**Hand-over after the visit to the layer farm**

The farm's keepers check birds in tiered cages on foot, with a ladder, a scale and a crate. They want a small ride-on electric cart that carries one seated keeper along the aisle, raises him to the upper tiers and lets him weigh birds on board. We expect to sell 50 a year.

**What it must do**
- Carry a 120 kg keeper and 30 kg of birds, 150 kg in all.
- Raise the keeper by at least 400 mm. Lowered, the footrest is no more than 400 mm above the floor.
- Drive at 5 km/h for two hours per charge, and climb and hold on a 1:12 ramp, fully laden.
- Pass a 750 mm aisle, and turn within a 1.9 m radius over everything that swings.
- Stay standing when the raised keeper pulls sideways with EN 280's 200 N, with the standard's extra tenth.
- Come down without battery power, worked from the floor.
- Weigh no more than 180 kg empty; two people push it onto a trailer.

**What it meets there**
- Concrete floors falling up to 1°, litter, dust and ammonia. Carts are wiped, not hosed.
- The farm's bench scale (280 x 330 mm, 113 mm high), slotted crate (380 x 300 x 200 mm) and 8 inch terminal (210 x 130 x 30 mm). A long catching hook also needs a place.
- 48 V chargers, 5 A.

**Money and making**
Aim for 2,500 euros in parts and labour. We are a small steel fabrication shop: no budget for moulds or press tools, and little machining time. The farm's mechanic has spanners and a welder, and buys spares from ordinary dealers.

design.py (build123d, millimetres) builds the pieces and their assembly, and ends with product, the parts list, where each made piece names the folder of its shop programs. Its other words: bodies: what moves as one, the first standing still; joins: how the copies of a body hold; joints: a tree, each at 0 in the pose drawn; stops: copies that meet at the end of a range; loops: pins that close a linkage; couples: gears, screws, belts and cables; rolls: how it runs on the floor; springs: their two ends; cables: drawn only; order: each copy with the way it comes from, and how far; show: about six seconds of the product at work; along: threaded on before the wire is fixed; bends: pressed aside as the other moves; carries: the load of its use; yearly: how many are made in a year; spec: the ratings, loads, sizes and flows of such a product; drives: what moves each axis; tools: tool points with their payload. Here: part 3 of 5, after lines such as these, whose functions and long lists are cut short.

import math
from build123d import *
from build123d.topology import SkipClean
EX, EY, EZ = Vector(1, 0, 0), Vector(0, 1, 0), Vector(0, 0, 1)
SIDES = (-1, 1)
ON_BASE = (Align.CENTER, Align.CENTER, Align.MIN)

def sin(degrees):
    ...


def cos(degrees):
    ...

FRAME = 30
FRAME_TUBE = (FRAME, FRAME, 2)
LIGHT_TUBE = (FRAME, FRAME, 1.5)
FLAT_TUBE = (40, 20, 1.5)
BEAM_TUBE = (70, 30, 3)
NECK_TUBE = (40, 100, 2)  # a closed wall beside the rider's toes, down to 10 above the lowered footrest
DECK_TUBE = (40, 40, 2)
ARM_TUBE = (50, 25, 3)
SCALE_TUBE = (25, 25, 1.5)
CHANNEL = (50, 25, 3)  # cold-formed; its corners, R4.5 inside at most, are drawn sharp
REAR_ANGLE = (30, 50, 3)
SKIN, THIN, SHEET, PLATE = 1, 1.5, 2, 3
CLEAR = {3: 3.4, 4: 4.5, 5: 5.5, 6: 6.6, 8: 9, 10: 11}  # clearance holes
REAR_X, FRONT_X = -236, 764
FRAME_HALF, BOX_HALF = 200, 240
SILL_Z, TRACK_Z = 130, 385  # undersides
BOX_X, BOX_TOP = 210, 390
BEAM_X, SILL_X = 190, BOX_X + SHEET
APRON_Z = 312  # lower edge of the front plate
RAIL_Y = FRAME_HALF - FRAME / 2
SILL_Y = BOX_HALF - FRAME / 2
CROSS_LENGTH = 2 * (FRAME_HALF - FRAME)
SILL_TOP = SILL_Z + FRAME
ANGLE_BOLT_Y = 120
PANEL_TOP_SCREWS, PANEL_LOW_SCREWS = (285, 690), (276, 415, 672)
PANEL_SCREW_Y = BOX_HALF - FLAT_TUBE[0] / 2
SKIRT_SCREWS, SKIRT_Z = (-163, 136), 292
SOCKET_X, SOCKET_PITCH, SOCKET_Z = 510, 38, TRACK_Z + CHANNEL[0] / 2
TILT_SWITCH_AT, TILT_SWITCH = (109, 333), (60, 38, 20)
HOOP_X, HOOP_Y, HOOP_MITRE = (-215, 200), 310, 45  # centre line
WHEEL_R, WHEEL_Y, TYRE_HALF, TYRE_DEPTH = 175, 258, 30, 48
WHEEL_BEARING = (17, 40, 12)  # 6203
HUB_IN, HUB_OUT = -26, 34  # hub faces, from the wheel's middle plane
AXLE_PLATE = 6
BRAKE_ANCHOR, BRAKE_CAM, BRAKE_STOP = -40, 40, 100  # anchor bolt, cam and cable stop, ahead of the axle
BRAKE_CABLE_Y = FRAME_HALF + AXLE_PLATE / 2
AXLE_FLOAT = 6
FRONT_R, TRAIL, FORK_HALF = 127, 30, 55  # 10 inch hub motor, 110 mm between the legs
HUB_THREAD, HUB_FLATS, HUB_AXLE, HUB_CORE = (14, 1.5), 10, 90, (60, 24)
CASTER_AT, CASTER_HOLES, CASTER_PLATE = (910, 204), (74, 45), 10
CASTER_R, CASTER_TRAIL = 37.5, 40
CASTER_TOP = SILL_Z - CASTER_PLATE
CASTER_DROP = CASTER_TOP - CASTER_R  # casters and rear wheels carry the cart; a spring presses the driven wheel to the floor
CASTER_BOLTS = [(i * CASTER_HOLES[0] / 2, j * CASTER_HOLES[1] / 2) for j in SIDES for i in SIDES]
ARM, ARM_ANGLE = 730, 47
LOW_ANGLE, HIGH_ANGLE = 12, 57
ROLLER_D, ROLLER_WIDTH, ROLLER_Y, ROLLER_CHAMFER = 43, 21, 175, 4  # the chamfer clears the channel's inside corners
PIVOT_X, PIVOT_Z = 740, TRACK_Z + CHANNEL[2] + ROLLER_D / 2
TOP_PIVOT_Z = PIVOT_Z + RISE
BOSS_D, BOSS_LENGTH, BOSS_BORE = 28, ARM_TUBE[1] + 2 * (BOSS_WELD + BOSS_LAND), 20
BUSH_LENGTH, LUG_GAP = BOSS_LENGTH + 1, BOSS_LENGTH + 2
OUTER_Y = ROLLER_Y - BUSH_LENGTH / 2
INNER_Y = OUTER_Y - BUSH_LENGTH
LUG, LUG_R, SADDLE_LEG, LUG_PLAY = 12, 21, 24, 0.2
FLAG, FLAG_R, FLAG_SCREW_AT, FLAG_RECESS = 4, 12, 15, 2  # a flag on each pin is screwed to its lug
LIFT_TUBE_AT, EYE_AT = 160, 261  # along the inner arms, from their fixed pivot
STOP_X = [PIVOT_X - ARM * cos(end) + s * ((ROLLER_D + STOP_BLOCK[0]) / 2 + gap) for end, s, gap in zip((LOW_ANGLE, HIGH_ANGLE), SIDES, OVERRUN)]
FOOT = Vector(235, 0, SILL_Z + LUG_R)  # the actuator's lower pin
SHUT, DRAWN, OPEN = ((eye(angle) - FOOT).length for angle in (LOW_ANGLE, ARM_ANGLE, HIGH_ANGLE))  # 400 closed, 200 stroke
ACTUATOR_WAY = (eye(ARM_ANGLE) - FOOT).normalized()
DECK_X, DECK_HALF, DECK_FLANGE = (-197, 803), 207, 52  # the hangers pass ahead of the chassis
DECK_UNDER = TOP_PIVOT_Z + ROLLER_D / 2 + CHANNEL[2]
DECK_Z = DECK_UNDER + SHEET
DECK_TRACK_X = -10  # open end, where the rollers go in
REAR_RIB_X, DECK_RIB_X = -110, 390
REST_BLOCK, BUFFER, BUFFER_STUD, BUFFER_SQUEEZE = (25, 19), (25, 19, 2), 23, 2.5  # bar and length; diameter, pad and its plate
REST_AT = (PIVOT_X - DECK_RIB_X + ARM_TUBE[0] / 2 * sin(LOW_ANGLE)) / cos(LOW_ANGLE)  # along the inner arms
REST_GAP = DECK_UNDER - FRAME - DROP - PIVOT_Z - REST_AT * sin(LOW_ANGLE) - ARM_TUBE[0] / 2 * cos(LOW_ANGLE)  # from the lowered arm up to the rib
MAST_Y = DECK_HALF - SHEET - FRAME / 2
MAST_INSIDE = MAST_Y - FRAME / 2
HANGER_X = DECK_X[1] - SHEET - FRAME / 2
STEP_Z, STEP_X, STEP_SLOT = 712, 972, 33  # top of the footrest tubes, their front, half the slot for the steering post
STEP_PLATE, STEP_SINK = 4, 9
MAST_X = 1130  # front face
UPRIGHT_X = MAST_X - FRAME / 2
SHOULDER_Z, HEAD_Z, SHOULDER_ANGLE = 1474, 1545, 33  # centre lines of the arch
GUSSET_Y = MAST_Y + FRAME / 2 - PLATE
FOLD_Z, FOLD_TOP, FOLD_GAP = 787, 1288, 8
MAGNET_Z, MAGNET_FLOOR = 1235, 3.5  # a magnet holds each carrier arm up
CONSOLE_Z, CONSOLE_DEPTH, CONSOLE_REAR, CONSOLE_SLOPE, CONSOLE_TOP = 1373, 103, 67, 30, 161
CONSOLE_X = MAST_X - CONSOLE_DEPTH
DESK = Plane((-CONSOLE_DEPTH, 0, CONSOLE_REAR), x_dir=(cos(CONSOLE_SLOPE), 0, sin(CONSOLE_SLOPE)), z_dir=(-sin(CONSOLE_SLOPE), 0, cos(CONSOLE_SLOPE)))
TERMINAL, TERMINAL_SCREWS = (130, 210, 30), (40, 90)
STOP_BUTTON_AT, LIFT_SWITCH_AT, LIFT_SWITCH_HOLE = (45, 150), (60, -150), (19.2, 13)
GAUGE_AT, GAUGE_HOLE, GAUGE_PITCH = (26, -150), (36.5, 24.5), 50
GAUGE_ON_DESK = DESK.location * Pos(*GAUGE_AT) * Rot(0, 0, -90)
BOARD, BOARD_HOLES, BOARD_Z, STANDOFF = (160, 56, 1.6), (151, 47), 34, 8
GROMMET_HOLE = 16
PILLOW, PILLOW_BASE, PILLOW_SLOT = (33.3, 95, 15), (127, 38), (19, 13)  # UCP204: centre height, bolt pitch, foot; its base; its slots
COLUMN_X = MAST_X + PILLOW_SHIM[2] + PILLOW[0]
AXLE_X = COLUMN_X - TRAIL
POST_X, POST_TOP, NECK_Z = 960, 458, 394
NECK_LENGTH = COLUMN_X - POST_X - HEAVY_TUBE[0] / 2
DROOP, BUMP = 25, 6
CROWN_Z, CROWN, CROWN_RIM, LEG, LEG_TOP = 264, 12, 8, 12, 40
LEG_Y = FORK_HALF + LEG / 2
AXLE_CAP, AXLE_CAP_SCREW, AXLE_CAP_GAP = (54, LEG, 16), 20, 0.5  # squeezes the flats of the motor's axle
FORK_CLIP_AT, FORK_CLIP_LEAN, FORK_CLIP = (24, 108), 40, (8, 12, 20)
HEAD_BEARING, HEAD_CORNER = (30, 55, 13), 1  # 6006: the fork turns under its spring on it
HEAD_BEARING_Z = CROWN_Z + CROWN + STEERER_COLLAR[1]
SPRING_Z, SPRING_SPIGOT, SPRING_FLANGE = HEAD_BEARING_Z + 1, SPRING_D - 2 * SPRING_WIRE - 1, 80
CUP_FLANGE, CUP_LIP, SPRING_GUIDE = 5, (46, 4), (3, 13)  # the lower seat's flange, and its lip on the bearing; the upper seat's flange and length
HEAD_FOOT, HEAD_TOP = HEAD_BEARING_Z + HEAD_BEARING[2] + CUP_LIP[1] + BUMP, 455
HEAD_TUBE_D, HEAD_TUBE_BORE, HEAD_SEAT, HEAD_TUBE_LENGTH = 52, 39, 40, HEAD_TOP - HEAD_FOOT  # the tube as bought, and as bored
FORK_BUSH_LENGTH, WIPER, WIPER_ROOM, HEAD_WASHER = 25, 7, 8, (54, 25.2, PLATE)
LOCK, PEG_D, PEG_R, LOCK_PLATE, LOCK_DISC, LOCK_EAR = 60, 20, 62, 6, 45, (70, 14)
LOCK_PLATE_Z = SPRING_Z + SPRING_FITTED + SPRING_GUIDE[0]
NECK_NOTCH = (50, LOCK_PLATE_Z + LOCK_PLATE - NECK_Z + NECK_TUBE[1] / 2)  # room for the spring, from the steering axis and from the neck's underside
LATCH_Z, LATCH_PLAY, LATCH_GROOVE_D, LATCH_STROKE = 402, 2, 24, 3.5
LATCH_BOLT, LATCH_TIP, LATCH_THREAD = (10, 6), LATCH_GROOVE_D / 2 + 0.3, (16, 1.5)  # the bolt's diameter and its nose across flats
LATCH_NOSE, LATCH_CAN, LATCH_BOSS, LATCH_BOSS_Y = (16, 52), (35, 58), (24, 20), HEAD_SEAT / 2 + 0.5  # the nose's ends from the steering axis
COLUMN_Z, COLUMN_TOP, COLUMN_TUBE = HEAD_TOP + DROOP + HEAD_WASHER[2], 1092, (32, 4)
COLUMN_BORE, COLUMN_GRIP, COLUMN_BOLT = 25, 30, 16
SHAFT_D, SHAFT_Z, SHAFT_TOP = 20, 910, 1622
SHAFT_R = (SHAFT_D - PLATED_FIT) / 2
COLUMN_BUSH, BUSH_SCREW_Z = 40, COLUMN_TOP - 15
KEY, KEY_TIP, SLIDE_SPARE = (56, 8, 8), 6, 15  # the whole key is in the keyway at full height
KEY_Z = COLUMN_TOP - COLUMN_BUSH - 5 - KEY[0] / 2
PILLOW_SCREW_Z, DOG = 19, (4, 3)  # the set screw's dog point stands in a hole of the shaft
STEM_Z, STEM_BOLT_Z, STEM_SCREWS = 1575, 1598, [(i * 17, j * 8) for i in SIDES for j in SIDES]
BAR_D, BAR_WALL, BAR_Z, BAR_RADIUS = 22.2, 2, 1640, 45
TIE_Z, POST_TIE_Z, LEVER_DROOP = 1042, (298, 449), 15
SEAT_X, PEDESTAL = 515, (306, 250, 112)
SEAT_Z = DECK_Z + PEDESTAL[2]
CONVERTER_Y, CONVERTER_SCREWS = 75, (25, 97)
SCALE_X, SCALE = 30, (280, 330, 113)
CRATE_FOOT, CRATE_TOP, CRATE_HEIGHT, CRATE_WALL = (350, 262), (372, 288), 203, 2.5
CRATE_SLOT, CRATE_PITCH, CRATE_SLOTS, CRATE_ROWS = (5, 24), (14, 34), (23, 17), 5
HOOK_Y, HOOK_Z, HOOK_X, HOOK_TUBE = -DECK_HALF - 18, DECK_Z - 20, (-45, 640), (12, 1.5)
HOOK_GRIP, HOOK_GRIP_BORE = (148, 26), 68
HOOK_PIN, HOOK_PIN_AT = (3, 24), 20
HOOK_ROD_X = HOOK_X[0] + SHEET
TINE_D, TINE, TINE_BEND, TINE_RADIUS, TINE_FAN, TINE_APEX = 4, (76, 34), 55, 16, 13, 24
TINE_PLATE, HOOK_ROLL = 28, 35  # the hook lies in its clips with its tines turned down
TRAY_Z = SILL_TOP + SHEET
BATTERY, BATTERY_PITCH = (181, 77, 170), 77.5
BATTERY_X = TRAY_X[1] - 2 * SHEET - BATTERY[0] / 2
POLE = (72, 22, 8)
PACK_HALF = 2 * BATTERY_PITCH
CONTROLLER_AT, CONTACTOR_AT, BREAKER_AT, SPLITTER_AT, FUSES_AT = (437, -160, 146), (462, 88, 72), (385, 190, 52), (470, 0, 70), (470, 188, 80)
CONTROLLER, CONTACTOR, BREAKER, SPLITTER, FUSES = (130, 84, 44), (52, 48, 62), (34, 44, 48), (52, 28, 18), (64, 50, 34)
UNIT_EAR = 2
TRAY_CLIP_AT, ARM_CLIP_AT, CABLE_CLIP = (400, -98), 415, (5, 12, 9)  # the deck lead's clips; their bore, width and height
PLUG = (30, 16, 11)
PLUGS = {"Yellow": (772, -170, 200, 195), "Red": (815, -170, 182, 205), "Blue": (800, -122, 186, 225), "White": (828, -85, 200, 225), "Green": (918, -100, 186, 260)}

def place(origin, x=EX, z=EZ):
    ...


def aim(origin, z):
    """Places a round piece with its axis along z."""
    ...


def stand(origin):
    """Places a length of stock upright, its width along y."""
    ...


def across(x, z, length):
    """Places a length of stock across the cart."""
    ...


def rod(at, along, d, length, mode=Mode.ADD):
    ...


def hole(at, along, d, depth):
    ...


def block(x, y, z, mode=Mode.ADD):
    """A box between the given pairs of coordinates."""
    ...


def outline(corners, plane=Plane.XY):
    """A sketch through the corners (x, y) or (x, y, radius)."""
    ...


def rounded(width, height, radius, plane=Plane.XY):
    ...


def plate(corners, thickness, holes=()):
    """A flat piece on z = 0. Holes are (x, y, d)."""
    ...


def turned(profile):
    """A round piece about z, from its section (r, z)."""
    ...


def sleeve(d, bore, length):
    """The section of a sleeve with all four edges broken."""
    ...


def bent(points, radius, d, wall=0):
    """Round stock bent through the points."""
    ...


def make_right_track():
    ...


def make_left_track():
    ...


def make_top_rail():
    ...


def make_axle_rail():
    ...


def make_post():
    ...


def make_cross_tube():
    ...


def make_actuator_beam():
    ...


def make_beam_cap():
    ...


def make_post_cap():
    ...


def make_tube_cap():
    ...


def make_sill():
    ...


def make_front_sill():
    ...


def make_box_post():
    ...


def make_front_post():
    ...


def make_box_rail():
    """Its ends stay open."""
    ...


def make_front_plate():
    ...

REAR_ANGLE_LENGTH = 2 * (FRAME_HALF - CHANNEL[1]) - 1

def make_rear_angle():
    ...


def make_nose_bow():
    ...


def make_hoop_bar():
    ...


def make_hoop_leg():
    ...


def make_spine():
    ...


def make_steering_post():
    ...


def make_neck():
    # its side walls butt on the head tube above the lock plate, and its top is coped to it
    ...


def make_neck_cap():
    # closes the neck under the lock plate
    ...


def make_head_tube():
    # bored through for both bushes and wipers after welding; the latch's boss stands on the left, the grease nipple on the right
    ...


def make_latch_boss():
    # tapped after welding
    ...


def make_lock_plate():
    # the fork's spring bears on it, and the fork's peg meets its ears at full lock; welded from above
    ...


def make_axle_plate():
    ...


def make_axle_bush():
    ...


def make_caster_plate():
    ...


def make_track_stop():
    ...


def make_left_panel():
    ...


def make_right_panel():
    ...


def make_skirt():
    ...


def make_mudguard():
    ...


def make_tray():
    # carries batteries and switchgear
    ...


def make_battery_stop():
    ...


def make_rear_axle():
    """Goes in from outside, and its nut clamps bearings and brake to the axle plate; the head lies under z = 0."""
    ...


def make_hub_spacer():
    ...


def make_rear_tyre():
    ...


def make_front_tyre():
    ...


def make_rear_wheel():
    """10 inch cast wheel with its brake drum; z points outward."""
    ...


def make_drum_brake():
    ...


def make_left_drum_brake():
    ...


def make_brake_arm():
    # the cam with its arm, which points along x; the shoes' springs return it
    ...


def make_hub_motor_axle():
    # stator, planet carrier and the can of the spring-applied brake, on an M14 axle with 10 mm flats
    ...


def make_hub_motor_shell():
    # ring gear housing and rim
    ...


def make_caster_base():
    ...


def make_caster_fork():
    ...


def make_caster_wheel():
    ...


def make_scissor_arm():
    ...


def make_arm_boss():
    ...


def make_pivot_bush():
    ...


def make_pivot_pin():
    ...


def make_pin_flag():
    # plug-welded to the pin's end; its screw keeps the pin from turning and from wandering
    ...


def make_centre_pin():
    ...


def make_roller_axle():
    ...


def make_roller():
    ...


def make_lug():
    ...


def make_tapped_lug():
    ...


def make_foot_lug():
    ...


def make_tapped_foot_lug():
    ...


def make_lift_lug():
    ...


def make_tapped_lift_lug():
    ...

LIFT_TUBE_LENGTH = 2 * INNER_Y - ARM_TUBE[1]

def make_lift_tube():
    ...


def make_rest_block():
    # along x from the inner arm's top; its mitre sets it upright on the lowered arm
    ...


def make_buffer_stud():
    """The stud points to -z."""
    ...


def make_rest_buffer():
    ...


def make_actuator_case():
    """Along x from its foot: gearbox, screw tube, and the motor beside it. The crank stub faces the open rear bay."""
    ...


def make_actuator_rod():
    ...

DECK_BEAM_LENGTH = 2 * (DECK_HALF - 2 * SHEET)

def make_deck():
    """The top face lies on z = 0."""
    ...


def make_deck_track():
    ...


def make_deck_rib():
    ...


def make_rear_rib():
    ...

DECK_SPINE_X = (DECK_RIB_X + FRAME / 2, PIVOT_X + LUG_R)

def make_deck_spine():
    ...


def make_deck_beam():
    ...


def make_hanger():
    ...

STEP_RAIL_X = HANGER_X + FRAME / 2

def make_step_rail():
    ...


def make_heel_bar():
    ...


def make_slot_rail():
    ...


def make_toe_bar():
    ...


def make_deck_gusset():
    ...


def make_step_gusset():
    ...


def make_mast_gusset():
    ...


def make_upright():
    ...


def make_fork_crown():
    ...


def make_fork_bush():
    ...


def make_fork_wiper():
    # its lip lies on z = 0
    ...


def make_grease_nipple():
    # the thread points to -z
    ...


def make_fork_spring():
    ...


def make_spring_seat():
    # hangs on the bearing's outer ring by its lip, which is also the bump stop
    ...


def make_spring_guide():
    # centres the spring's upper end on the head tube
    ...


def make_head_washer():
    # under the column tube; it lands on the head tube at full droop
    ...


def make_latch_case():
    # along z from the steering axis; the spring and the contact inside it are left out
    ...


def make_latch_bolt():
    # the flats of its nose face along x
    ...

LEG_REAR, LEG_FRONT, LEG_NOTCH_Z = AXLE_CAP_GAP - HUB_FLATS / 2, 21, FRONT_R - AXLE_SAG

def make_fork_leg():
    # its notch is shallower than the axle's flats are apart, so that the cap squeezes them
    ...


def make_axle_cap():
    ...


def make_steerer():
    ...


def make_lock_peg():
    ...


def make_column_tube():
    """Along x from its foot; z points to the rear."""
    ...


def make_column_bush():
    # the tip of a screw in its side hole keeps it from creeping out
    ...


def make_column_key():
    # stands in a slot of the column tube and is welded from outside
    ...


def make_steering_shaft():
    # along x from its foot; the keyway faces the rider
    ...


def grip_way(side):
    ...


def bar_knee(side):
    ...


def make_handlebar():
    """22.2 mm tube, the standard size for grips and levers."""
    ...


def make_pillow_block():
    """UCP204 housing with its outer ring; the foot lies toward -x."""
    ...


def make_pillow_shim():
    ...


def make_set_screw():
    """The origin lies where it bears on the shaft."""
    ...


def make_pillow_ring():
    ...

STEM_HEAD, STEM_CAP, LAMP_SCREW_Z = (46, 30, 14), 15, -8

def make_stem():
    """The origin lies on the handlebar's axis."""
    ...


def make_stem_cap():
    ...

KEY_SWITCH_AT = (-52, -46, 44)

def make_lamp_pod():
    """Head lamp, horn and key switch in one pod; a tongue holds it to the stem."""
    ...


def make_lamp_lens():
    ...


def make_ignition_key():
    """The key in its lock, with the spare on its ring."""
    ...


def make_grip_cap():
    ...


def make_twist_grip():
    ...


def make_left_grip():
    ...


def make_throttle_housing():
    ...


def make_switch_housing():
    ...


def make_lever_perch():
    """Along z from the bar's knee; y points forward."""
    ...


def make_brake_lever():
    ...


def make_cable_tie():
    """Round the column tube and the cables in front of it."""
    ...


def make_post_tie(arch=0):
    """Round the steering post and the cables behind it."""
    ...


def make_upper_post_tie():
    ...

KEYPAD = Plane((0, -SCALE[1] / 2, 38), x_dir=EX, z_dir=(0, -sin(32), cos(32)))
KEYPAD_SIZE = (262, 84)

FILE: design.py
def make_scale():
    """Price-computing bench scale with its own battery; the keypad faces the right side."""
    width, depth, height = SCALE
    crest = KEYPAD.from_local_coords((0, KEYPAD_SIZE[1] + 12))
    with BuildPart() as part:
        extrude(outline([(-depth / 2, 14), (depth / 2, 14), (depth / 2, crest.Z, 8), (crest.Y, crest.Z), (-depth / 2, KEYPAD.origin.Z, 3)], Plane.YZ), width / 2, both=True)
        with Locations((0, 0, 0)):
            with GridLocations(width - 60, depth - 70, 2, 2):
                Cylinder(15, 14, align=ON_BASE)
        rod((0, 20, crest.Z), EZ, 120, height - 12 - crest.Z)
        extrude(rounded(width + 40, 230, 16, Plane((0, 35, height))), -12)
    return part.part


def make_scale_keypad():
    with BuildPart() as part:
        extrude(rounded(*KEYPAD_SIZE, 4), 1)
        with Locations((72, 0, 1)):
            with GridLocations(21, 18, 5, 4):
                Box(16, 12, 2, align=ON_BASE)
        with Locations((-88, 19, 1), (-88, -19, 1), (-18, -19, 1)):
            Box(62, 24, 1, mode=Mode.SUBTRACT)
    return part.part


def make_crate():
    inside = [[size - 2 * CRATE_WALL for size in sizes] for sizes in (CRATE_FOOT, CRATE_TOP)]
    with SkipClean(), BuildPart() as part:
        loft([rounded(*CRATE_FOOT, 10), rounded(*CRATE_TOP, 10, Plane.XY.offset(CRATE_HEIGHT))])
        extrude(rounded(CRATE_TOP[0] + 12, CRATE_TOP[1] + 12, 14, Plane.XY.offset(CRATE_HEIGHT)), -5)
        loft([rounded(*inside[0], 8, Plane.XY.offset(CRATE_WALL)), rounded(*inside[1], 8, Plane.XY.offset(CRATE_HEIGHT))], mode=Mode.SUBTRACT)
        walls = [plane.location * Pos(0, CRATE_HEIGHT / 2 - 3) * at for plane, count in zip((Plane.XZ, Plane.YZ), CRATE_SLOTS) for at in GridLocations(*CRATE_PITCH, count, CRATE_ROWS).local_locations]
        with Locations(*walls[:CRATE_SLOTS[0] * CRATE_ROWS]):
            Box(*CRATE_SLOT, CRATE_TOP[1], mode=Mode.SUBTRACT)
        with Locations(*walls[CRATE_SLOTS[0] * CRATE_ROWS:]):
            Box(*CRATE_SLOT, CRATE_TOP[0], mode=Mode.SUBTRACT)
    return part.part


def make_hook_rod():
    d, wall = HOOK_TUBE
    with BuildPart() as part:
        rod((0, 0, 0), EX, d, HOOK_X[1] - HOOK_ROD_X)
        hole((0, 0, 0), EX, d - 2 * wall, HOOK_X[1] - HOOK_ROD_X)
        hole((HOOK_X[1] - HOOK_ROD_X - HOOK_GRIP_BORE + HOOK_PIN_AT, 0, d / 2), -EZ, HOOK_PIN[0], d)
    return part.part


def make_hook_cap():
    with BuildPart() as part:
        Cylinder(HOOK_TUBE[0] / 2, SHEET, align=ON_BASE)
    return part.part


def make_tine_plate():
    return plate([(0, -7), (TINE_PLATE, -15, 3), (TINE_PLATE, 15, 3), (0, 7)], SHEET)


TINE_PATH = [(0, 0, 0), (TINE[0], 0, 0), (TINE[0] + TINE[1] * cos(TINE_BEND), TINE[1] * sin(TINE_BEND), 0)]


def make_tine():
    return bent(TINE_PATH, TINE_RADIUS, TINE_D)


HOOK_GRIP_HOLE = HOOK_TUBE[0] + 0.2
HOOK_GRIP_NOSE, HOOK_GRIP_EDGE, HOOK_GRIP_EYE = 10, 2, 7


def make_hook_grip():
    length, d = HOOK_GRIP
    with BuildPart() as part:
        Cylinder(d / 2, length, align=ON_BASE)
        fillet(part.edges().sort_by(Axis.Z)[-1], HOOK_GRIP_NOSE)
        chamfer(part.edges().sort_by(Axis.Z)[0], HOOK_GRIP_EDGE)
        hole((0, 0, 0), EZ, HOOK_GRIP_HOLE, HOOK_GRIP_BORE)
        hole((d / 2, 0, length - 20), -EX, HOOK_GRIP_EYE, d)
        hole((0, d / 2, HOOK_PIN_AT), -EY, HOOK_PIN[0], d)
    return part.part


def make_hook_clip():
    """Spring tool clip; its foot lies on z = 0 and the rod runs along x."""
    r, high = HOOK_TUBE[0] / 2, -HOOK_Y - DECK_HALF
    with BuildPart() as part:
        with BuildSketch(Plane.YZ):
            with Locations((0, high)):
                Circle(r + 0.6)
            Rectangle(10.2, high + r + 2, align=(Align.CENTER, Align.MIN))
            with Locations((0, high)):
                Circle(r, mode=Mode.SUBTRACT)
            with Locations((0, 0.6)):
                Rectangle(9, high + 2 * r, align=(Align.CENTER, Align.MIN), mode=Mode.SUBTRACT)
        extrude(amount=7, both=True)
        hole((0, 0, 0), EZ, CLEAR[4], 1)
    return part.part


# ================================================================ electrics
def make_battery():
    with BuildPart() as part:
        extrude(rounded(*BATTERY[:2], 4), BATTERY[2])
        for s in SIDES:
            rod((POLE[0], s * POLE[1], BATTERY[2]), EZ, 13, POLE[2])
    return part.part


def tray_unit(size, pitch, ribs=0):
    # a unit with two ears, screwed to the tray
    with BuildPart() as part:
        extrude(rounded(*size[:2], 3), size[2])
        extrude(rounded(pitch + 12, 16, 4), UNIT_EAR)
        for k in range(ribs):
            y = (k - (ribs - 1) / 2) * size[1] / (ribs + 1)
            block((-size[0] / 2 + 6, size[0] / 2 - 6), (y - 2, y + 2), (size[2] - 3, size[2]), Mode.SUBTRACT)
        for s in SIDES:
            hole((s * pitch / 2, 0, 0), EZ, CLEAR[4], UNIT_EAR)
    return part.part


def make_motor_controller():
    return tray_unit(CONTROLLER, CONTROLLER_AT[2], ribs=9)


def make_contactor():
    return tray_unit(CONTACTOR, CONTACTOR_AT[2])


def make_breaker():
    return tray_unit(BREAKER, BREAKER_AT[2])


def make_brake_splitter():
    return tray_unit(SPLITTER, SPLITTER_AT[2])


def make_fuse_block():
    return tray_unit(FUSES, FUSES_AT[2])


def make_tilt_switch():
    # y points down; its top butts on the cross tube, which sets it level and keeps it from turning
    width, height, thick = TILT_SWITCH
    top = PIVOT_Z - LUG_R - FRAME - TILT_SWITCH_AT[1]
    with BuildPart() as part:
        extrude(rounded(width, height, 2, Plane((0, height / 2 - top, 0))), thick)
        hole((0, 0, 0), EZ, 5, 10)
    return part.part


def make_cable_clip(size=CABLE_CLIP):
    # its foot lies on z = 0 and the cable runs along y
    bore, width, high = size
    with BuildPart() as part:
        block((-10, 10), (-width / 2, width / 2), (0, THIN))
        block((-1.5, 1.5), (-width / 2, width / 2), (0, high))
        rod((0, -width / 2, high), EY, bore + 4, width)
        hole((0, -width / 2, high), EY, bore, width)
    return part.part


def make_fork_clip():
    return make_cable_clip(FORK_CLIP)


def make_converter():
    pitch = CONVERTER_SCREWS[1] - CONVERTER_SCREWS[0]
    with BuildPart() as part:
        extrude(rounded(56, pitch + 12, 4), 30)
        for s in SIDES:
            hole((0, s * pitch / 2, 0), EZ, 4, 10)
    return part.part


def make_charging_socket():
    """Three-pin socket under a sprung flap with a finger tab; z points out of the rail."""
    screw = pan_screw(3, 3)
    with BuildPart() as part:
        extrude(outline([(-29, -17, 6), (29, -17, 6), (29, 38, 10), (-29, 38, 10)]), 19)
        extrude(outline([(-24, -13, 6), (24, -13, 6), (24, 30, 6), (-24, 30, 6)], Plane.XY.offset(19)), 5)
        rod((-20, 32, 20), EX, 8, 40)
        block((-7, 7), (-17, -12), (20, 24))
        with Locations(*[place((s * 29, y, 12), EY, s * EX) for s in SIDES for y in (2, 18)]):
            add(screw)
        for s in SIDES:
            hole((s * SOCKET_PITCH / 2, 0, 0), EZ, 4, 10)
    return part.part


def make_plug():
    with BuildPart() as part:
        extrude(rounded(*PLUG[1:], 2, Plane.YZ), PLUG[0] / 2, both=True)
        block((-6, 6), (-3, 3), (0, PLUG[2] / 2 + 2.5))
    return part.part


def make_terminal():
    height, width, thick = TERMINAL
    with BuildPart() as part:
        extrude(rounded(height, width, 8, Plane((height / 2, 0, 0))), thick)
        chamfer(part.edges().group_by(Axis.Z)[-1], 2)
        extrude(rounded(height - 26, width - 34, 2, Plane((height / 2, 0, thick))), -1.5, mode=Mode.SUBTRACT)
        for x in TERMINAL_SCREWS:
            for s in SIDES:
                hole((x, s * width / 2, thick / 2), -s * EY, 4, 10)
    return part.part


def make_stop_button():
    # for a 22 mm panel hole
    return turned([(0, -30), (11, -30), (11, 0), (15, 0), (15, 8), (9, 8), (9, 16), (20, 16), (20, 27, 7), (0, 27)])


def make_stop_button_nut():
    return turned(sleeve(29, 22, 6))


def make_lift_switch():
    width, height = LIFT_SWITCH_HOLE
    with BuildPart() as part:
        Box(width + 2, height + 2, 2, align=ON_BASE)
        extrude(outline([(-8, 2), (8, 2), (8, 5), (0, 3.5), (-8, 5)], Plane.XZ), 5, both=True)
        block((0.1 - width / 2, width / 2 - 0.1), (0.1 - height / 2, height / 2 - 0.1), (-14, 0))
        extrude(outline([(-width / 2 - 0.4, -THIN), (width / 2 + 0.4, -THIN), (width / 2 - 0.2, -6), (0.2 - width / 2, -6)], Plane.XZ), 2, both=True)
    return part.part


def make_battery_gauge():
    width, height = GAUGE_HOLE
    with BuildPart() as part:
        extrude(outline([(-32, 0, 4), (-20, -15), (20, -15), (32, 0, 4), (20, 15), (-20, 15)]), 2)
        block((0.25 - width / 2, width / 2 - 0.25), (0.25 - height / 2, height / 2 - 0.25), (-20, 4))
        with Locations((0, 0, 4)):
            with GridLocations(3, 1, 10, 1):
                Box(2.2, 9, 1, mode=Mode.SUBTRACT)
        for s in SIDES:
            hole((s * GAUGE_PITCH / 2, 0, 0), EZ, 3.2, 2)
    return part.part


def grommet(sheet):
    r = GROMMET_HOLE / 2
    return turned([(5, -2), (r + 2, -2), (r + 2, 0), (r, 0), (r, sheet), (r + 1, sheet), (r - 1, sheet + 2), (5, sheet + 2)])


def make_console_grommet():
    return grommet(THIN)


def make_deck_grommet():
    return grommet(SHEET)


def make_pot_magnet():
    # counterbored for its screw
    return turned([(CLEAR[4] / 2, 0), (10, 0), (10, FOLD_GAP), (4.3, FOLD_GAP), (4.3, MAGNET_FLOOR), (CLEAR[4] / 2, MAGNET_FLOOR)])

# ================================================================ standard parts
HEXAGONS = {5: (8, 3.5, 6), 6: (10, 4, 7), 8: (13, 5.3, 9.2), 10: (16, 6.4, 11.4), 12: (18, 7.5, 14.4), 14: (21, 8.8, 17)}  # across flats, bolt head, lock nut


def hex_bolt(d, length):
    with BuildPart() as part:
        with BuildSketch():
            RegularPolygon(HEXAGONS[d][0] / 2, 6, major_radius=False)
        extrude(amount=HEXAGONS[d][1])
        rod((0, 0, 0), -EZ, d, length)
    return part.part


def lock_nut(d):
    flats, _, height = HEXAGONS[d]
    with BuildPart() as part:
        with BuildSketch():
            RegularPolygon(flats / 2, 6, major_radius=False)
        extrude(amount=0.75 * height)
        Cylinder(0.45 * flats, height, align=ON_BASE)
        hole((0, 0, 0), EZ, d, height)
    return part.part


def thin_nut(d):
    with BuildPart() as part:
        with BuildSketch():
            RegularPolygon({8: 13, 16: 24}[d] / 2, 6, major_radius=False)
            Circle(d / 2, mode=Mode.SUBTRACT)
        extrude(amount=d / 2)
    return part.part


def cap_screw(d, length):
    with BuildPart() as part:
        Cylinder({5: 8.5, 6: 10, 8: 13, 10: 16}[d] / 2, d, align=ON_BASE)
        rod((0, 0, 0), -EZ, d, length)
        with BuildSketch(Plane.XY.offset(d)):
            RegularPolygon(0.39 * d, 6, major_radius=False)
        extrude(amount=-0.55 * d, mode=Mode.SUBTRACT)
    return part.part


def pan_screw(d, length):
    head, height = {2.9: (5.6, 2.4), 3: (5.6, 2.4), 4: (8, 3.1), 4.2: (8, 3.5), 4.8: (9.1, 4), 5: (9.5, 3.7)}[d]
    with BuildPart() as part:
        Cylinder(head / 2, height, align=ON_BASE)
        fillet(part.edges().sort_by(Axis.Z)[-1], height / 2)
        rod((0, 0, 0), -EZ, d, length)
        with Locations((0, 0, height)):
            Box(0.8 * d, 0.2 * d, height, mode=Mode.SUBTRACT)
            Box(0.2 * d, 0.8 * d, height, mode=Mode.SUBTRACT)
    return part.part


def sunk_screw(d, length):
    return turned([(0, 0), (STEP_SINK / 2, 0), (d / 2, (d - STEP_SINK) / 2), (d / 2, -length), (0, -length)])


def threaded_rod(d, length):
    return turned([(0, 0), (d / 2, 0), (d / 2, -length), (0, -length)])


def ring(d, bore, length):
    return turned([(bore / 2, 0), (d / 2, 0), (d / 2, length), (bore / 2, length)])


def race_d(bore, d):
    """Where a bearing's inner ring ends; balls and seals are drawn with the outer one."""
    return bore + 0.32 * (d - bore)


def bearing_rings(bore, d, width, corner=0):
    middle, r = race_d(bore, d), bore / 2
    inner = turned([(r, corner), (r + corner, 0), (middle / 2, 0), (middle / 2, width), (r + corner, width), (r, width - corner)]) if corner else ring(middle, bore, width)
    return inner, ring(d, middle + 0.1, width)


# ================================================================ places
def flat(x, y, z, thickness, side):
    """Places an upright plate whose inner face lies y from the middle; its x points forward and its y up."""
    return place((x, side * y + (thickness if side > 0 else 0), z), EX, -EY)


def wheel(side):
    return place((0, side * WHEEL_Y, WHEEL_R), EX, side * EY)


def caster(side):
    return Pos(CASTER_AT[0], side * CASTER_AT[1], CASTER_TOP)


def brake_cam(side):
    return place((BRAKE_CAM, side * BRAKE_CABLE_Y, WHEEL_R), EZ, side * EY)


def on_bar(side, x=-EZ):
    return BAR * place(bar_knee(side), x, grip_way(side))


def in_line(colour):
    return Pos(*PLUGS[colour][:3]) * Rot(0, 0, PLUGS[colour][3])


def spot(location, *point):
    return (location * Pos(*point)).position


INNER = place((PIVOT_X, 0, PIVOT_Z), Vector(-cos(ARM_ANGLE), 0, sin(ARM_ANGLE)), EY)
OUTER = place((PIVOT_X, 0, TOP_PIVOT_Z), Vector(-cos(ARM_ANGLE), 0, -sin(ARM_ANGLE)), EY)
CENTRE = spot(INNER, ARM / 2, 0, 0)
ACTUATOR = place(FOOT, ACTUATOR_WAY, ACTUATOR_WAY.cross(EY))
FRONT_WHEEL = place((AXLE_X, 0, FRONT_R), EZ, EY) * Rot(0, 0, 90)
LATCH = place((COLUMN_X, 0, LATCH_Z), EZ, EY)
RESTS = [INNER * place((REST_AT, ARM_TUBE[0] / 2, s * INNER_Y), Vector(sin(LOW_ANGLE), cos(LOW_ANGLE), 0), -EZ) for s in SIDES]
REST_WAY = RESTS[0].x_axis.direction
BUFFER_AT = REST_GAP + BUFFER_SQUEEZE - BUFFER[1]
BAR = Pos(COLUMN_X, 0, BAR_Z)
PERCH = on_bar(1, EZ) * Rot(0, 0, LEVER_DROOP)
SEAT = Pos(SEAT_X, 0, SEAT_Z)
CONSOLE = Pos(MAST_X, 0, CONSOLE_Z)
ON_DESK = CONSOLE * DESK.location
BOARD_AT = place((CONSOLE_X + STANDOFF, 0, CONSOLE_Z + BOARD_Z), EY, EX)
GAUGE = CONSOLE * GAUGE_ON_DESK
STEP_MIDDLE = STEP_Z - FRAME / 2
FLAG_OUT = LUG_GAP / 2 + LUG + FLAG
# the outer face of each pin's flag: 1 and 2 on the chassis, 3 at the actuator's foot, 4 and 5 on the deck, 6 at the actuator's eye
FLAGS = [*[place((PIVOT_X, s * (INNER_Y - FLAG_OUT), PIVOT_Z), -EX, s * EY) for s in SIDES], place(FOOT - EY * FLAG_OUT, EZ, EY),
         *[place((PIVOT_X, s * (OUTER_Y - FLAG_OUT), TOP_PIVOT_Z), -EX, s * EY) for s in SIDES], INNER * Pos(EYE_AT, 0, -FLAG_OUT)]
PEDESTAL_FRONT = SEAT_X + PEDESTAL[0] / 2
CLIPS = [Pos(*TRAY_CLIP_AT, TRAY_Z) * Rot(0, 0, 90), INNER * Pos(ARM_CLIP_AT, 0, ARM_TUBE[1] / 2 - INNER_Y)]
ON_FORK_CLIP = place((AXLE_X + FORK_CLIP_AT[0], -FORK_HALF - LEG, FRONT_R + FORK_CLIP_AT[1]), EX, -EY) * Rot(0, 0, FORK_CLIP_LEAN)
GUARD_SIDE = SCALE_TUBE[0]
PAIRS = [(i, j) for i in SIDES for j in SIDES]
HOOK_HEAD = Pos(HOOK_X[0], HOOK_Y, HOOK_Z) * Rot(HOOK_ROLL, 0, 0)
TINE_WAYS = [Vector(-cos(k * TINE_FAN), 0, sin(k * TINE_FAN)) for k in (-1, 0, 1)]

if __name__ == "__main__":
    post, cross_tube, tube_cap = make_post(), make_cross_tube(), make_tube_cap()
    arm, boss, bush, roller, roller_axle = make_scissor_arm(), make_arm_boss(), make_pivot_bush(), make_roller(), make_roller_axle()
    plain_lug, tapped_lug, plug, m8_nut, m12_nut, m12_washer = make_lug(), make_tapped_lug(), make_plug(), lock_nut(8), lock_nut(12), ring(24, 13, 2.5)
    wheel_inner, wheel_outer = bearing_rings(*WHEEL_BEARING)
    head_inner, head_outer = bearing_rings(*HEAD_BEARING, HEAD_CORNER)
    panel_screw, unit_screw, m4_screw, m5_screw, m6_nut = pan_screw(4.8, 13), pan_screw(4.2, 9.5), pan_screw(4, 10), pan_screw(5, 10), lock_nut(6)
    m8_screw = cap_screw(8, 16)
    hub_seats, head_ends = (HUB_IN, HUB_OUT - WHEEL_BEARING[2]), (aim((COLUMN_X, 0, HEAD_FOOT), EZ), aim((COLUMN_X, 0, HEAD_TOP), -EZ))
    caster_bolts = [[caster(s) * aim((x, s * y, -PLATE), -EZ) for x, y in CASTER_BOLTS] for s in SIDES]

    def each(piece, places):
        return [at * piece for at in places]

    assembly = Compound(children=[
        # chassis weldment
        across(BEAM_X + BEAM_TUBE[0] / 2, SILL_Z - FRAME / 2, 2 * (BOX_HALF - SHEET)) * make_actuator_beam(),  # Actuator beam-1
        *each(make_beam_cap(), [place((BEAM_X + BEAM_TUBE[0] / 2, s * (BOX_HALF - SHEET), SILL_Z - FRAME / 2), EX, s * EY) for s in SIDES]),  # Beam cap
        *each(make_axle_rail(), [Pos(REAR_X, s * RAIL_Y, SILL_Z - FRAME / 2) for s in SIDES]),  # Axle rail
        *each(make_axle_plate(), [flat(0, FRAME_HALF, WHEEL_R, AXLE_PLATE, s) for s in SIDES]),  # Axle plate
        *each(post, [stand((x + FRAME / 2, s * RAIL_Y, SILL_Z)) for x in (REAR_X, BEAM_X) for s in SIDES]),  # Post
        *each(cross_tube, [across(REAR_X + FRAME / 2, z - FRAME / 2, CROSS_LENGTH) for z in (SILL_Z, TRACK_Z)]),  # Cross tube
        across(FRONT_X - PLATE - FRAME / 2, PIVOT_Z - LUG_R - FRAME / 2, CROSS_LENGTH) * cross_tube,  # Cross tube-3
        *each(make_top_rail(), [Pos(REAR_X, s * RAIL_Y, TRACK_Z - FRAME / 2) for s in SIDES]),  # Top rail
        place((REAR_X, -FRAME_HALF, SOCKET_Z), EX, EY) * make_right_track(),  # Right track-1
        place((REAR_X, FRAME_HALF, SOCKET_Z), EX, -EY) * make_left_track(),  # Left track-1
        *each(make_sill(), [place((SILL_X, s * SILL_Y, SILL_Z + FRAME / 2), EX, s * EY) for s in SIDES]),  # Sill
        across(FRONT_X - FRAME / 2, SILL_Z + FRAME / 2, 2 * (BOX_HALF - FRAME)) * make_front_sill(),  # Front sill-1
        *each(make_box_post(), [place((BOX_X + FLAT_TUBE[0] / 2, s * (BOX_HALF - FLAT_TUBE[1] / 2), SILL_TOP), EZ, EY) for s in SIDES]),  # Box post
        *each(make_front_post(), [place((FRONT_X - FLAT_TUBE[0] / 2, s * (BOX_HALF - FLAT_TUBE[1] / 2), SILL_TOP), EZ, EY) for s in SIDES]),  # Front post
        *each(make_box_rail(), [Pos(BOX_X, s * PANEL_SCREW_Y, BOX_TOP - FLAT_TUBE[1] / 2) for s in SIDES]),  # Box rail
        place((FRONT_X - PLATE, 0, APRON_Z), EY, EX) * make_front_plate(),  # Front plate-1
        Pos(FRONT_X, 0, SILL_Z + FRAME / 2) * make_nose_bow(),  # Nose bow-1
        Pos(FRONT_X, 0, SILL_Z + FRAME / 2) * make_spine(),  # Spine-1
        *each(make_caster_plate(), [place((CASTER_AT[0], s * CASTER_AT[1], SILL_Z if s < 0 else CASTER_TOP), EX, s * EZ) for s in SIDES]),  # Caster plate
        stand((POST_X, 0, SILL_TOP)) * make_steering_post(),  # Steering post-1
        Pos(POST_X, 0, POST_TOP) * make_post_cap(),  # Post cap-1
        Pos(COLUMN_X - NECK_LENGTH, 0, NECK_Z) * make_neck(),  # Neck-1
        place((COLUMN_X - NECK_NOTCH[0], 0, NECK_Z - NECK_TUBE[1] / 2), EY, EX) * make_neck_cap(),  # Neck cap-1
        Pos(COLUMN_X, 0, HEAD_FOOT) * make_head_tube(),  # Head tube-1
        place((COLUMN_X, LATCH_BOSS_Y, LATCH_Z), EY) * make_latch_boss(),  # Latch boss-1
        Pos(COLUMN_X, 0, LOCK_PLATE_Z) * make_lock_plate(),  # Lock plate-1
        *each(make_hoop_bar(), [place((HOOP_X[0], s * HOOP_Y, WHEEL_R), EX, s * EZ) for s in SIDES]),  # Hoop bar
        *each(make_hoop_leg(), [place((x, s * FRAME_HALF, WHEEL_R), s * EY, -s * end * EZ) for x, end in zip(HOOP_X, SIDES) for s in SIDES]),  # Hoop leg
        *each(make_axle_bush(), [wheel(s) * Pos(0, 0, HUB_OUT + AXLE_FLOAT) for s in SIDES]),  # Axle bush
        Pos(0, 0, SILL_TOP) * make_tray(),  # Tray-1
        place((BATTERY_X - BATTERY[0] / 2, -PACK_HALF, TRAY_Z), EY) * make_battery_stop(),  # Battery stop-1
        *each(make_cable_clip(), CLIPS),  # Cable clip
        # lugs and pins
        *each(tapped_lug, [flat(PIVOT_X, INNER_Y - LUG_GAP / 2 - LUG, PIVOT_Z, LUG, s) for s in SIDES]),  # Tapped lug
        *each(tapped_lug, [flat(PIVOT_X, OUTER_Y - LUG_GAP / 2 - LUG, TOP_PIVOT_Z, LUG, s) for s in SIDES]),  # Tapped lug
        *each(plain_lug, [flat(PIVOT_X, INNER_Y + LUG_GAP / 2, PIVOT_Z, LUG, s) for s in SIDES]),  # Lug
        place(FOOT - EY * (LUG_GAP / 2 + LUG), -EZ, EY) * make_tapped_foot_lug(),  # Tapped foot lug-1
        place(FOOT + EY * LUG_GAP / 2, -EZ, EY) * make_foot_lug(),  # Foot lug-1
        *each(plain_lug, [flat(PIVOT_X, OUTER_Y + LUG_GAP / 2, TOP_PIVOT_Z, LUG, s) for s in SIDES]),  # Lug
        *each(make_pivot_pin(), [at * Pos(0, 0, FLAG_RECESS) for at in FLAGS]),  # Pivot pin
        *each(make_pin_flag(), FLAGS),  # Pin flag
        *each(hex_bolt(5, 12), [at * aim((FLAG_SCREW_AT, 0, 0), -EZ) for at in FLAGS]),  # Flag screw
        # screwed to the chassis
        place((REAR_X, REAR_ANGLE_LENGTH / 2, TRACK_Z), -EY) * make_rear_angle(),  # Rear angle-1
        *each(m8_screw, [aim((REAR_X + FRAME / 2, s * ANGLE_BOLT_Y, TRACK_Z - FRAME_TUBE[2]), -EZ) for s in SIDES]),  # Angle bolt
        *each(m8_nut, [Pos(REAR_X + FRAME / 2, s * ANGLE_BOLT_Y, TRACK_Z + REAR_ANGLE[2]) for s in SIDES]),  # Angle nut
        *each(make_track_stop(), [stand((x, s * RAIL_Y, TRACK_Z + CHANNEL[2])) for x in STOP_X for s in SIDES]),  # Track stop
        *each(cap_screw(8, 20), [aim((x, s * RAIL_Y, TRACK_Z - LIGHT_TUBE[2]), -EZ) for x in STOP_X for s in SIDES]),  # Stop bolt
        Pos(0, -BOX_HALF, 0) * make_right_panel(),  # Right panel-1
        Pos(0, BOX_HALF, 0) * make_left_panel(),  # Left panel-1
        *each(panel_screw, [Pos(x, s * PANEL_SCREW_Y, BOX_TOP + SKIN) for x in PANEL_TOP_SCREWS for s in SIDES]),  # Panel screw
        *each(panel_screw, [aim((x, s * (BOX_HALF + SKIN), SILL_Z + FRAME / 2), s * EY) for x in PANEL_LOW_SCREWS for s in SIDES]),  # Panel screw
        *each(make_skirt(), [flat(0, FRAME_HALF, WHEEL_R, SKIN, s) for s in SIDES]),  # Skirt
        *each(make_mudguard(), [place((0, s * (FRAME_HALF + SKIN), WHEEL_R), -s * EX, s * EY) for s in SIDES]),  # Mudguard
        *each(panel_screw, [aim((x, s * (FRAME_HALF + SKIN), TRACK_Z - FRAME / 2), s * EY) for x in SKIRT_SCREWS for s in SIDES]),  # Skirt screw
        # rear wheels
        *each(make_rear_wheel(), map(wheel, SIDES)),  # Rear wheel
        *each(make_rear_tyre(), map(wheel, SIDES)),  # Rear tyre
        *each(wheel_inner, [wheel(s) * Pos(0, 0, z) for s in SIDES for z in hub_seats]),  # Wheel bearing inner
        *each(wheel_outer, [wheel(s) * Pos(0, 0, z) for s in SIDES for z in hub_seats]),  # Wheel bearing outer
        *each(make_hub_spacer(), [wheel(s) * Pos(0, 0, HUB_IN + WHEEL_BEARING[2]) for s in SIDES]),  # Hub spacer
        wheel(-1) * make_drum_brake(),  # Drum brake-1
        wheel(1) * make_left_drum_brake(),  # Left drum brake-1
        *each(make_brake_arm(), map(brake_cam, SIDES)),  # Brake arm
        *each(make_rear_axle(), [wheel(s) * aim((0, 0, HUB_OUT), -EZ) for s in SIDES]),  # Rear axle
        *each(m12_washer, [aim((0, s * FRAME_HALF, WHEEL_R), -s * EY) for s in SIDES]),  # Axle washer
        *each(m12_nut, [aim((0, s * (FRAME_HALF - 2.5), WHEEL_R), -s * EY) for s in SIDES]),  # Axle nut
        *each(hex_bolt(8, 16), [aim((BRAKE_ANCHOR, s * FRAME_HALF, WHEEL_R), -s * EY) for s in SIDES]),  # Anchor bolt
        # casters
        *each(make_caster_base(), map(caster, SIDES)),  # Caster base
        *each(make_caster_fork(), map(caster, SIDES)),  # Caster fork
        *each(make_caster_wheel(), [caster(s) * aim((CASTER_TRAIL, 0, -CASTER_DROP), EY) for s in SIDES]),  # Caster wheel
        *each(hex_bolt(8, 12), [at for bolts in caster_bolts for at in bolts[1:]]),  # Caster bolt
        *each(hex_bolt(8, 35), [bolts[0] for bolts in caster_bolts]),  # Long caster bolt
        # fork and front wheel
        Pos(COLUMN_X, 0, CROWN_Z) * make_fork_crown(),  # Fork crown-1
        *each(make_fork_leg(), [flat(AXLE_X, FORK_HALF, LEG_NOTCH_Z, LEG, s) for s in SIDES]),  # Fork leg
        *each(make_axle_cap(), [stand((AXLE_X - (HUB_FLATS + AXLE_CAP[2]) / 2, s * LEG_Y, LEG_NOTCH_Z)) for s in SIDES]),  # Axle cap
        *each(cap_screw(6, 30), [aim((AXLE_X - HUB_FLATS / 2 - AXLE_CAP[2], s * LEG_Y, LEG_NOTCH_Z + k * AXLE_CAP_SCREW), -EX) for s, k in PAIRS]),  # Axle cap screw
        ON_FORK_CLIP * make_fork_clip(),  # Fork clip-1
        Pos(COLUMN_X, 0, CROWN_Z) * make_steerer(),  # Steerer-1
        stand((COLUMN_X + PEG_R, 0, CROWN_Z)) * make_lock_peg(),  # Lock peg-1
        Pos(COLUMN_X, 0, HEAD_BEARING_Z) * head_inner,  # Head bearing inner-1
        Pos(COLUMN_X, 0, HEAD_BEARING_Z) * head_outer,  # Head bearing outer-1
        Pos(COLUMN_X, 0, SPRING_Z - CUP_FLANGE) * make_spring_seat(),  # Spring seat-1
        Pos(COLUMN_X, 0, SPRING_Z) * make_fork_spring(),  # Fork spring-1
        aim((COLUMN_X, 0, LOCK_PLATE_Z), -EZ) * make_spring_guide(),  # Spring guide-1
        *each(make_fork_bush(), [end * Pos(0, 0, WIPER_ROOM) for end in head_ends]),  # Fork bush
        *each(make_fork_wiper(), [end * Pos(0, 0, WIPER_ROOM - WIPER) for end in head_ends]),  # Fork wiper
        aim((COLUMN_X, -HEAD_TUBE_D / 2, LATCH_Z), -EY) * make_grease_nipple(),  # Grease nipple-1
        Pos(COLUMN_X, 0, HEAD_TOP + DROOP) * make_head_washer(),  # Head washer-1
        LATCH * make_latch_case(),  # Latch case-1
        LATCH * make_latch_bolt(),  # Latch bolt-1
        LATCH * Pos(0, 0, LATCH_BOSS_Y + LATCH_BOSS[1]) * thin_nut(LATCH_THREAD[0]),  # Latch nut-1
        FRONT_WHEEL * make_hub_motor_axle(),  # Hub motor axle-1
        FRONT_WHEEL * make_hub_motor_shell(),  # Hub motor shell-1
        FRONT_WHEEL * make_front_tyre(),  # Front tyre-1
        *each(ring(28, 15, 2.5), [aim((AXLE_X, s * (FORK_HALF + LEG), FRONT_R), s * EY) for s in SIDES]),  # Hub washer
        *each(lock_nut(14), [aim((AXLE_X, s * (FORK_HALF + LEG + 2.5), FRONT_R), s * EY) for s in SIDES]),  # Hub nut
        # steering column and handlebar
        stand((COLUMN_X, 0, COLUMN_Z)) * make_column_tube(),  # Column tube-1
        aim((COLUMN_X, -COLUMN_TUBE[0] / 2, COLUMN_Z + COLUMN_BOLT), -EY) * hex_bolt(8, 45),  # Column bolt-1
        aim((COLUMN_X, COLUMN_TUBE[0] / 2, COLUMN_Z + COLUMN_BOLT), EY) * m8_nut,  # Column nut-1
        stand((COLUMN_X - KEY_TIP - KEY[2] / 2, 0, KEY_Z)) * make_column_key(),  # Column key-1
        Pos(COLUMN_X, 0, COLUMN_TOP - COLUMN_BUSH) * make_column_bush(),  # Column bush-1
        aim((COLUMN_X - COLUMN_TUBE[0] / 2, 0, BUSH_SCREW_Z), -EX) * pan_screw(3, 5),  # Bush screw-1
        Pos(COLUMN_X, 0, TIE_Z) * make_cable_tie(),  # Cable tie-1
        Pos(POST_X, 0, POST_TIE_Z[0]) * make_post_tie(),  # Post tie-1
        Pos(POST_X, 0, POST_TIE_Z[1]) * make_upper_post_tie(),  # Upper post tie-1
        stand((COLUMN_X, 0, SHAFT_Z)) * make_steering_shaft(),  # Steering shaft-1
        Pos(COLUMN_X, 0, HEAD_Z) * make_pillow_block(),  # Pillow block-1
        Pos(COLUMN_X, 0, HEAD_Z) * make_pillow_ring(),  # Pillow ring-1
        aim((COLUMN_X + SHAFT_R, 0, HEAD_Z + PILLOW_SCREW_Z), EX) * make_set_screw(),  # Set screw-1
        place((MAST_X, 0, HEAD_Z), EY, EX) * make_pillow_shim(),  # Pillow shim-1
        *each(cap_screw(10, 40), [aim((MAST_X - FRAME_TUBE[2], s * PILLOW[1] / 2, HEAD_Z), -EX) for s in SIDES]),  # Pillow bolt
        *each(ring(20, 10.5, 2), [aim((COLUMN_X - PILLOW[0] + PILLOW[2], s * PILLOW[1] / 2, HEAD_Z), EX) for s in SIDES]),  # Pillow washer
        *each(lock_nut(10), [aim((COLUMN_X - PILLOW[0] + PILLOW[2] + 2, s * PILLOW[1] / 2, HEAD_Z), EX) for s in SIDES]),  # Pillow nut
        BAR * make_stem(),  # Stem-1
        BAR * make_stem_cap(),  # Stem cap-1
        *each(cap_screw(5, 20), [BAR * Pos(x, y, STEM_CAP - 6) for x, y in STEM_SCREWS]),  # Stem screw
        aim((COLUMN_X - 14, 0, STEM_BOLT_Z), -EX) * hex_bolt(6, 40),  # Stem bolt-1
        aim((COLUMN_X + 14, 0, STEM_BOLT_Z), EX) * m6_nut,  # Stem nut-1
        BAR * make_handlebar(),  # Handlebar-1
        BAR * make_lamp_pod(),  # Lamp pod-1
        BAR * make_lamp_lens(),  # Lamp lens-1
        BAR * Pos(*KEY_SWITCH_AT) * make_ignition_key(),  # Ignition key-1
        BAR * aim((-STEM_HEAD[0] / 2 - PLATE, 0, LAMP_SCREW_Z), -EX) * m5_screw,  # Lamp screw-1
        on_bar(-1) * make_throttle_housing(),  # Throttle housing-1
        on_bar(-1) * make_twist_grip(),  # Twist grip-1
        on_bar(1) * make_switch_housing(),  # Switch housing-1
        on_bar(1) * make_left_grip(),  # Left grip-1
        *each(make_grip_cap(), map(on_bar, SIDES)),  # Grip cap
        PERCH * make_lever_perch(),  # Lever perch-1
        PERCH * make_brake_lever(),  # Brake lever-1
        # scissor: the inner frame first, then the outer
        *each(arm, [frame * Pos(0, 0, s * y) for frame, y in ((INNER, INNER_Y), (OUTER, OUTER_Y)) for s in SIDES]),  # Scissor arm
        *each(boss, [frame * Pos(x, 0, s * y - BOSS_LENGTH / 2) for frame, y in ((INNER, INNER_Y), (OUTER, OUTER_Y)) for x in (0, ARM / 2) for s in SIDES]),  # Arm boss
        *each(bush, [frame * Pos(x, 0, s * y - BUSH_LENGTH / 2) for frame, y, x in ((INNER, INNER_Y, 0), (INNER, INNER_Y, ARM / 2), (OUTER, OUTER_Y, 0)) for s in SIDES]),  # Pivot bush
        *each(roller_axle, [frame * Pos(ARM, 0, 0) for frame in (INNER, OUTER)]),  # Roller axle
        *each(roller, [frame * aim((ARM, 0, s * ROLLER_Y), s * EZ) for frame in (INNER, OUTER) for s in SIDES]),  # Roller
        INNER * place((LIFT_TUBE_AT, 0, -LIFT_TUBE_LENGTH / 2), EZ, EX) * make_lift_tube(),  # Lift tube-1
        INNER * place((EYE_AT, 0, -LUG_GAP / 2), -EX, -EZ) * make_tapped_lift_lug(),  # Tapped lift lug-1
        INNER * place((EYE_AT, 0, LUG_GAP / 2), -EX, EZ) * make_lift_lug(),  # Lift lug-1
        *each(make_centre_pin(), [aim(CENTRE + EY * s * (OUTER_Y + BOSS_LENGTH / 2), -s * EY) for s in SIDES]),  # Centre pin
        *each(m12_washer, [aim(CENTRE + EY * s * (INNER_Y - LUG_GAP / 2), -s * EY) for s in SIDES]),  # Centre washer
        *each(m12_nut, [aim(CENTRE + EY * s * (INNER_Y - LUG_GAP / 2 - 2.5), -s * EY) for s in SIDES]),  # Centre nut
        *each(make_rest_block(), RESTS),  # Rest block
        *each(thin_nut(8), [at * aim((REST_BLOCK[1], 0, 0), EX) for at in RESTS]),  # Buffer nut
        *each(make_buffer_stud(), [at * aim((BUFFER_AT - BUFFER[2], 0, 0), EX) for at in RESTS]),  # Buffer stud
        *each(make_rest_buffer(), [at * aim((BUFFER_AT, 0, 0), EX) for at in RESTS]),  # Rest buffer
        ACTUATOR * make_actuator_case(),  # Actuator case-1
        ACTUATOR * Pos(DRAWN, 0, 0) * make_actuator_rod(),  # Actuator rod-1
        # deck weldment
        Pos(0, 0, DECK_Z) * make_deck(),  # Deck-1

        *each(make_deck_track(), [place((DECK_TRACK_X, s * FRAME_HALF, DECK_UNDER - CHANNEL[0] / 2), EX, -s * EY) for s in SIDES]),  # Deck track
        across(REAR_RIB_X, DECK_UNDER - FRAME / 2, DECK_BEAM_LENGTH) * make_rear_rib(),  # Rear rib-1
        across(DECK_RIB_X, DECK_UNDER - FRAME / 2, 2 * MAST_INSIDE) * make_deck_rib(),  # Deck rib-1
        across(PIVOT_X + LUG_R + DECK_TUBE[0] / 2, DECK_UNDER - DECK_TUBE[1] / 2, DECK_BEAM_LENGTH) * make_deck_beam(),  # Deck beam-1
        Pos(DECK_SPINE_X[0], 0, DECK_UNDER - FRAME / 2) * make_deck_spine(),  # Deck spine-1
        *each(make_hanger(), [stand((HANGER_X, s * MAST_Y, STEP_Z - FRAME)) for s in SIDES]),  # Hanger
        *each(make_step_rail(), [Pos(STEP_RAIL_X, s * MAST_Y, STEP_MIDDLE) for s in SIDES]),  # Step rail
        across(HANGER_X, STEP_MIDDLE, 2 * MAST_INSIDE) * make_heel_bar(),  # Heel bar-1
        *each(make_slot_rail(), [Pos(STEP_RAIL_X, s * (STEP_SLOT + FRAME / 2), STEP_MIDDLE) for s in SIDES]),  # Slot rail
        *each(make_toe_bar(), [place((STEP_X - FRAME / 2, s * (STEP_SLOT + FRAME), STEP_MIDDLE), s * EY) for s in SIDES]),  # Toe bar
        *each(tube_cap, [aim((x, s * y, STEP_MIDDLE), EX) for x, y in ((MAST_X + 2, MAST_Y), (STEP_X, STEP_SLOT + FRAME / 2)) for s in SIDES]),  # Tube cap
        *each(make_deck_gusset(), [flat(HANGER_X - FRAME / 2, FRAME_HALF - PLATE, DECK_UNDER - CHANNEL[0], PLATE, s) * Rot(0, 0, 180) for s in SIDES]),  # Deck gusset
        *each(make_step_gusset(), [flat(STEP_RAIL_X, GUSSET_Y - PLATE, STEP_Z, PLATE, s) for s in SIDES]),  # Step gusset
        *each(make_mast_gusset(), [flat(MAST_X - FRAME, GUSSET_Y - PLATE, STEP_Z, PLATE, s) * Rot(0, 0, 90) for s in SIDES]),  # Mast gusset
        *each(make_upright(), [place((UPRIGHT_X, s * MAST_Y, STEP_Z), EZ, -s * EX) for s in SIDES]),  # Upright
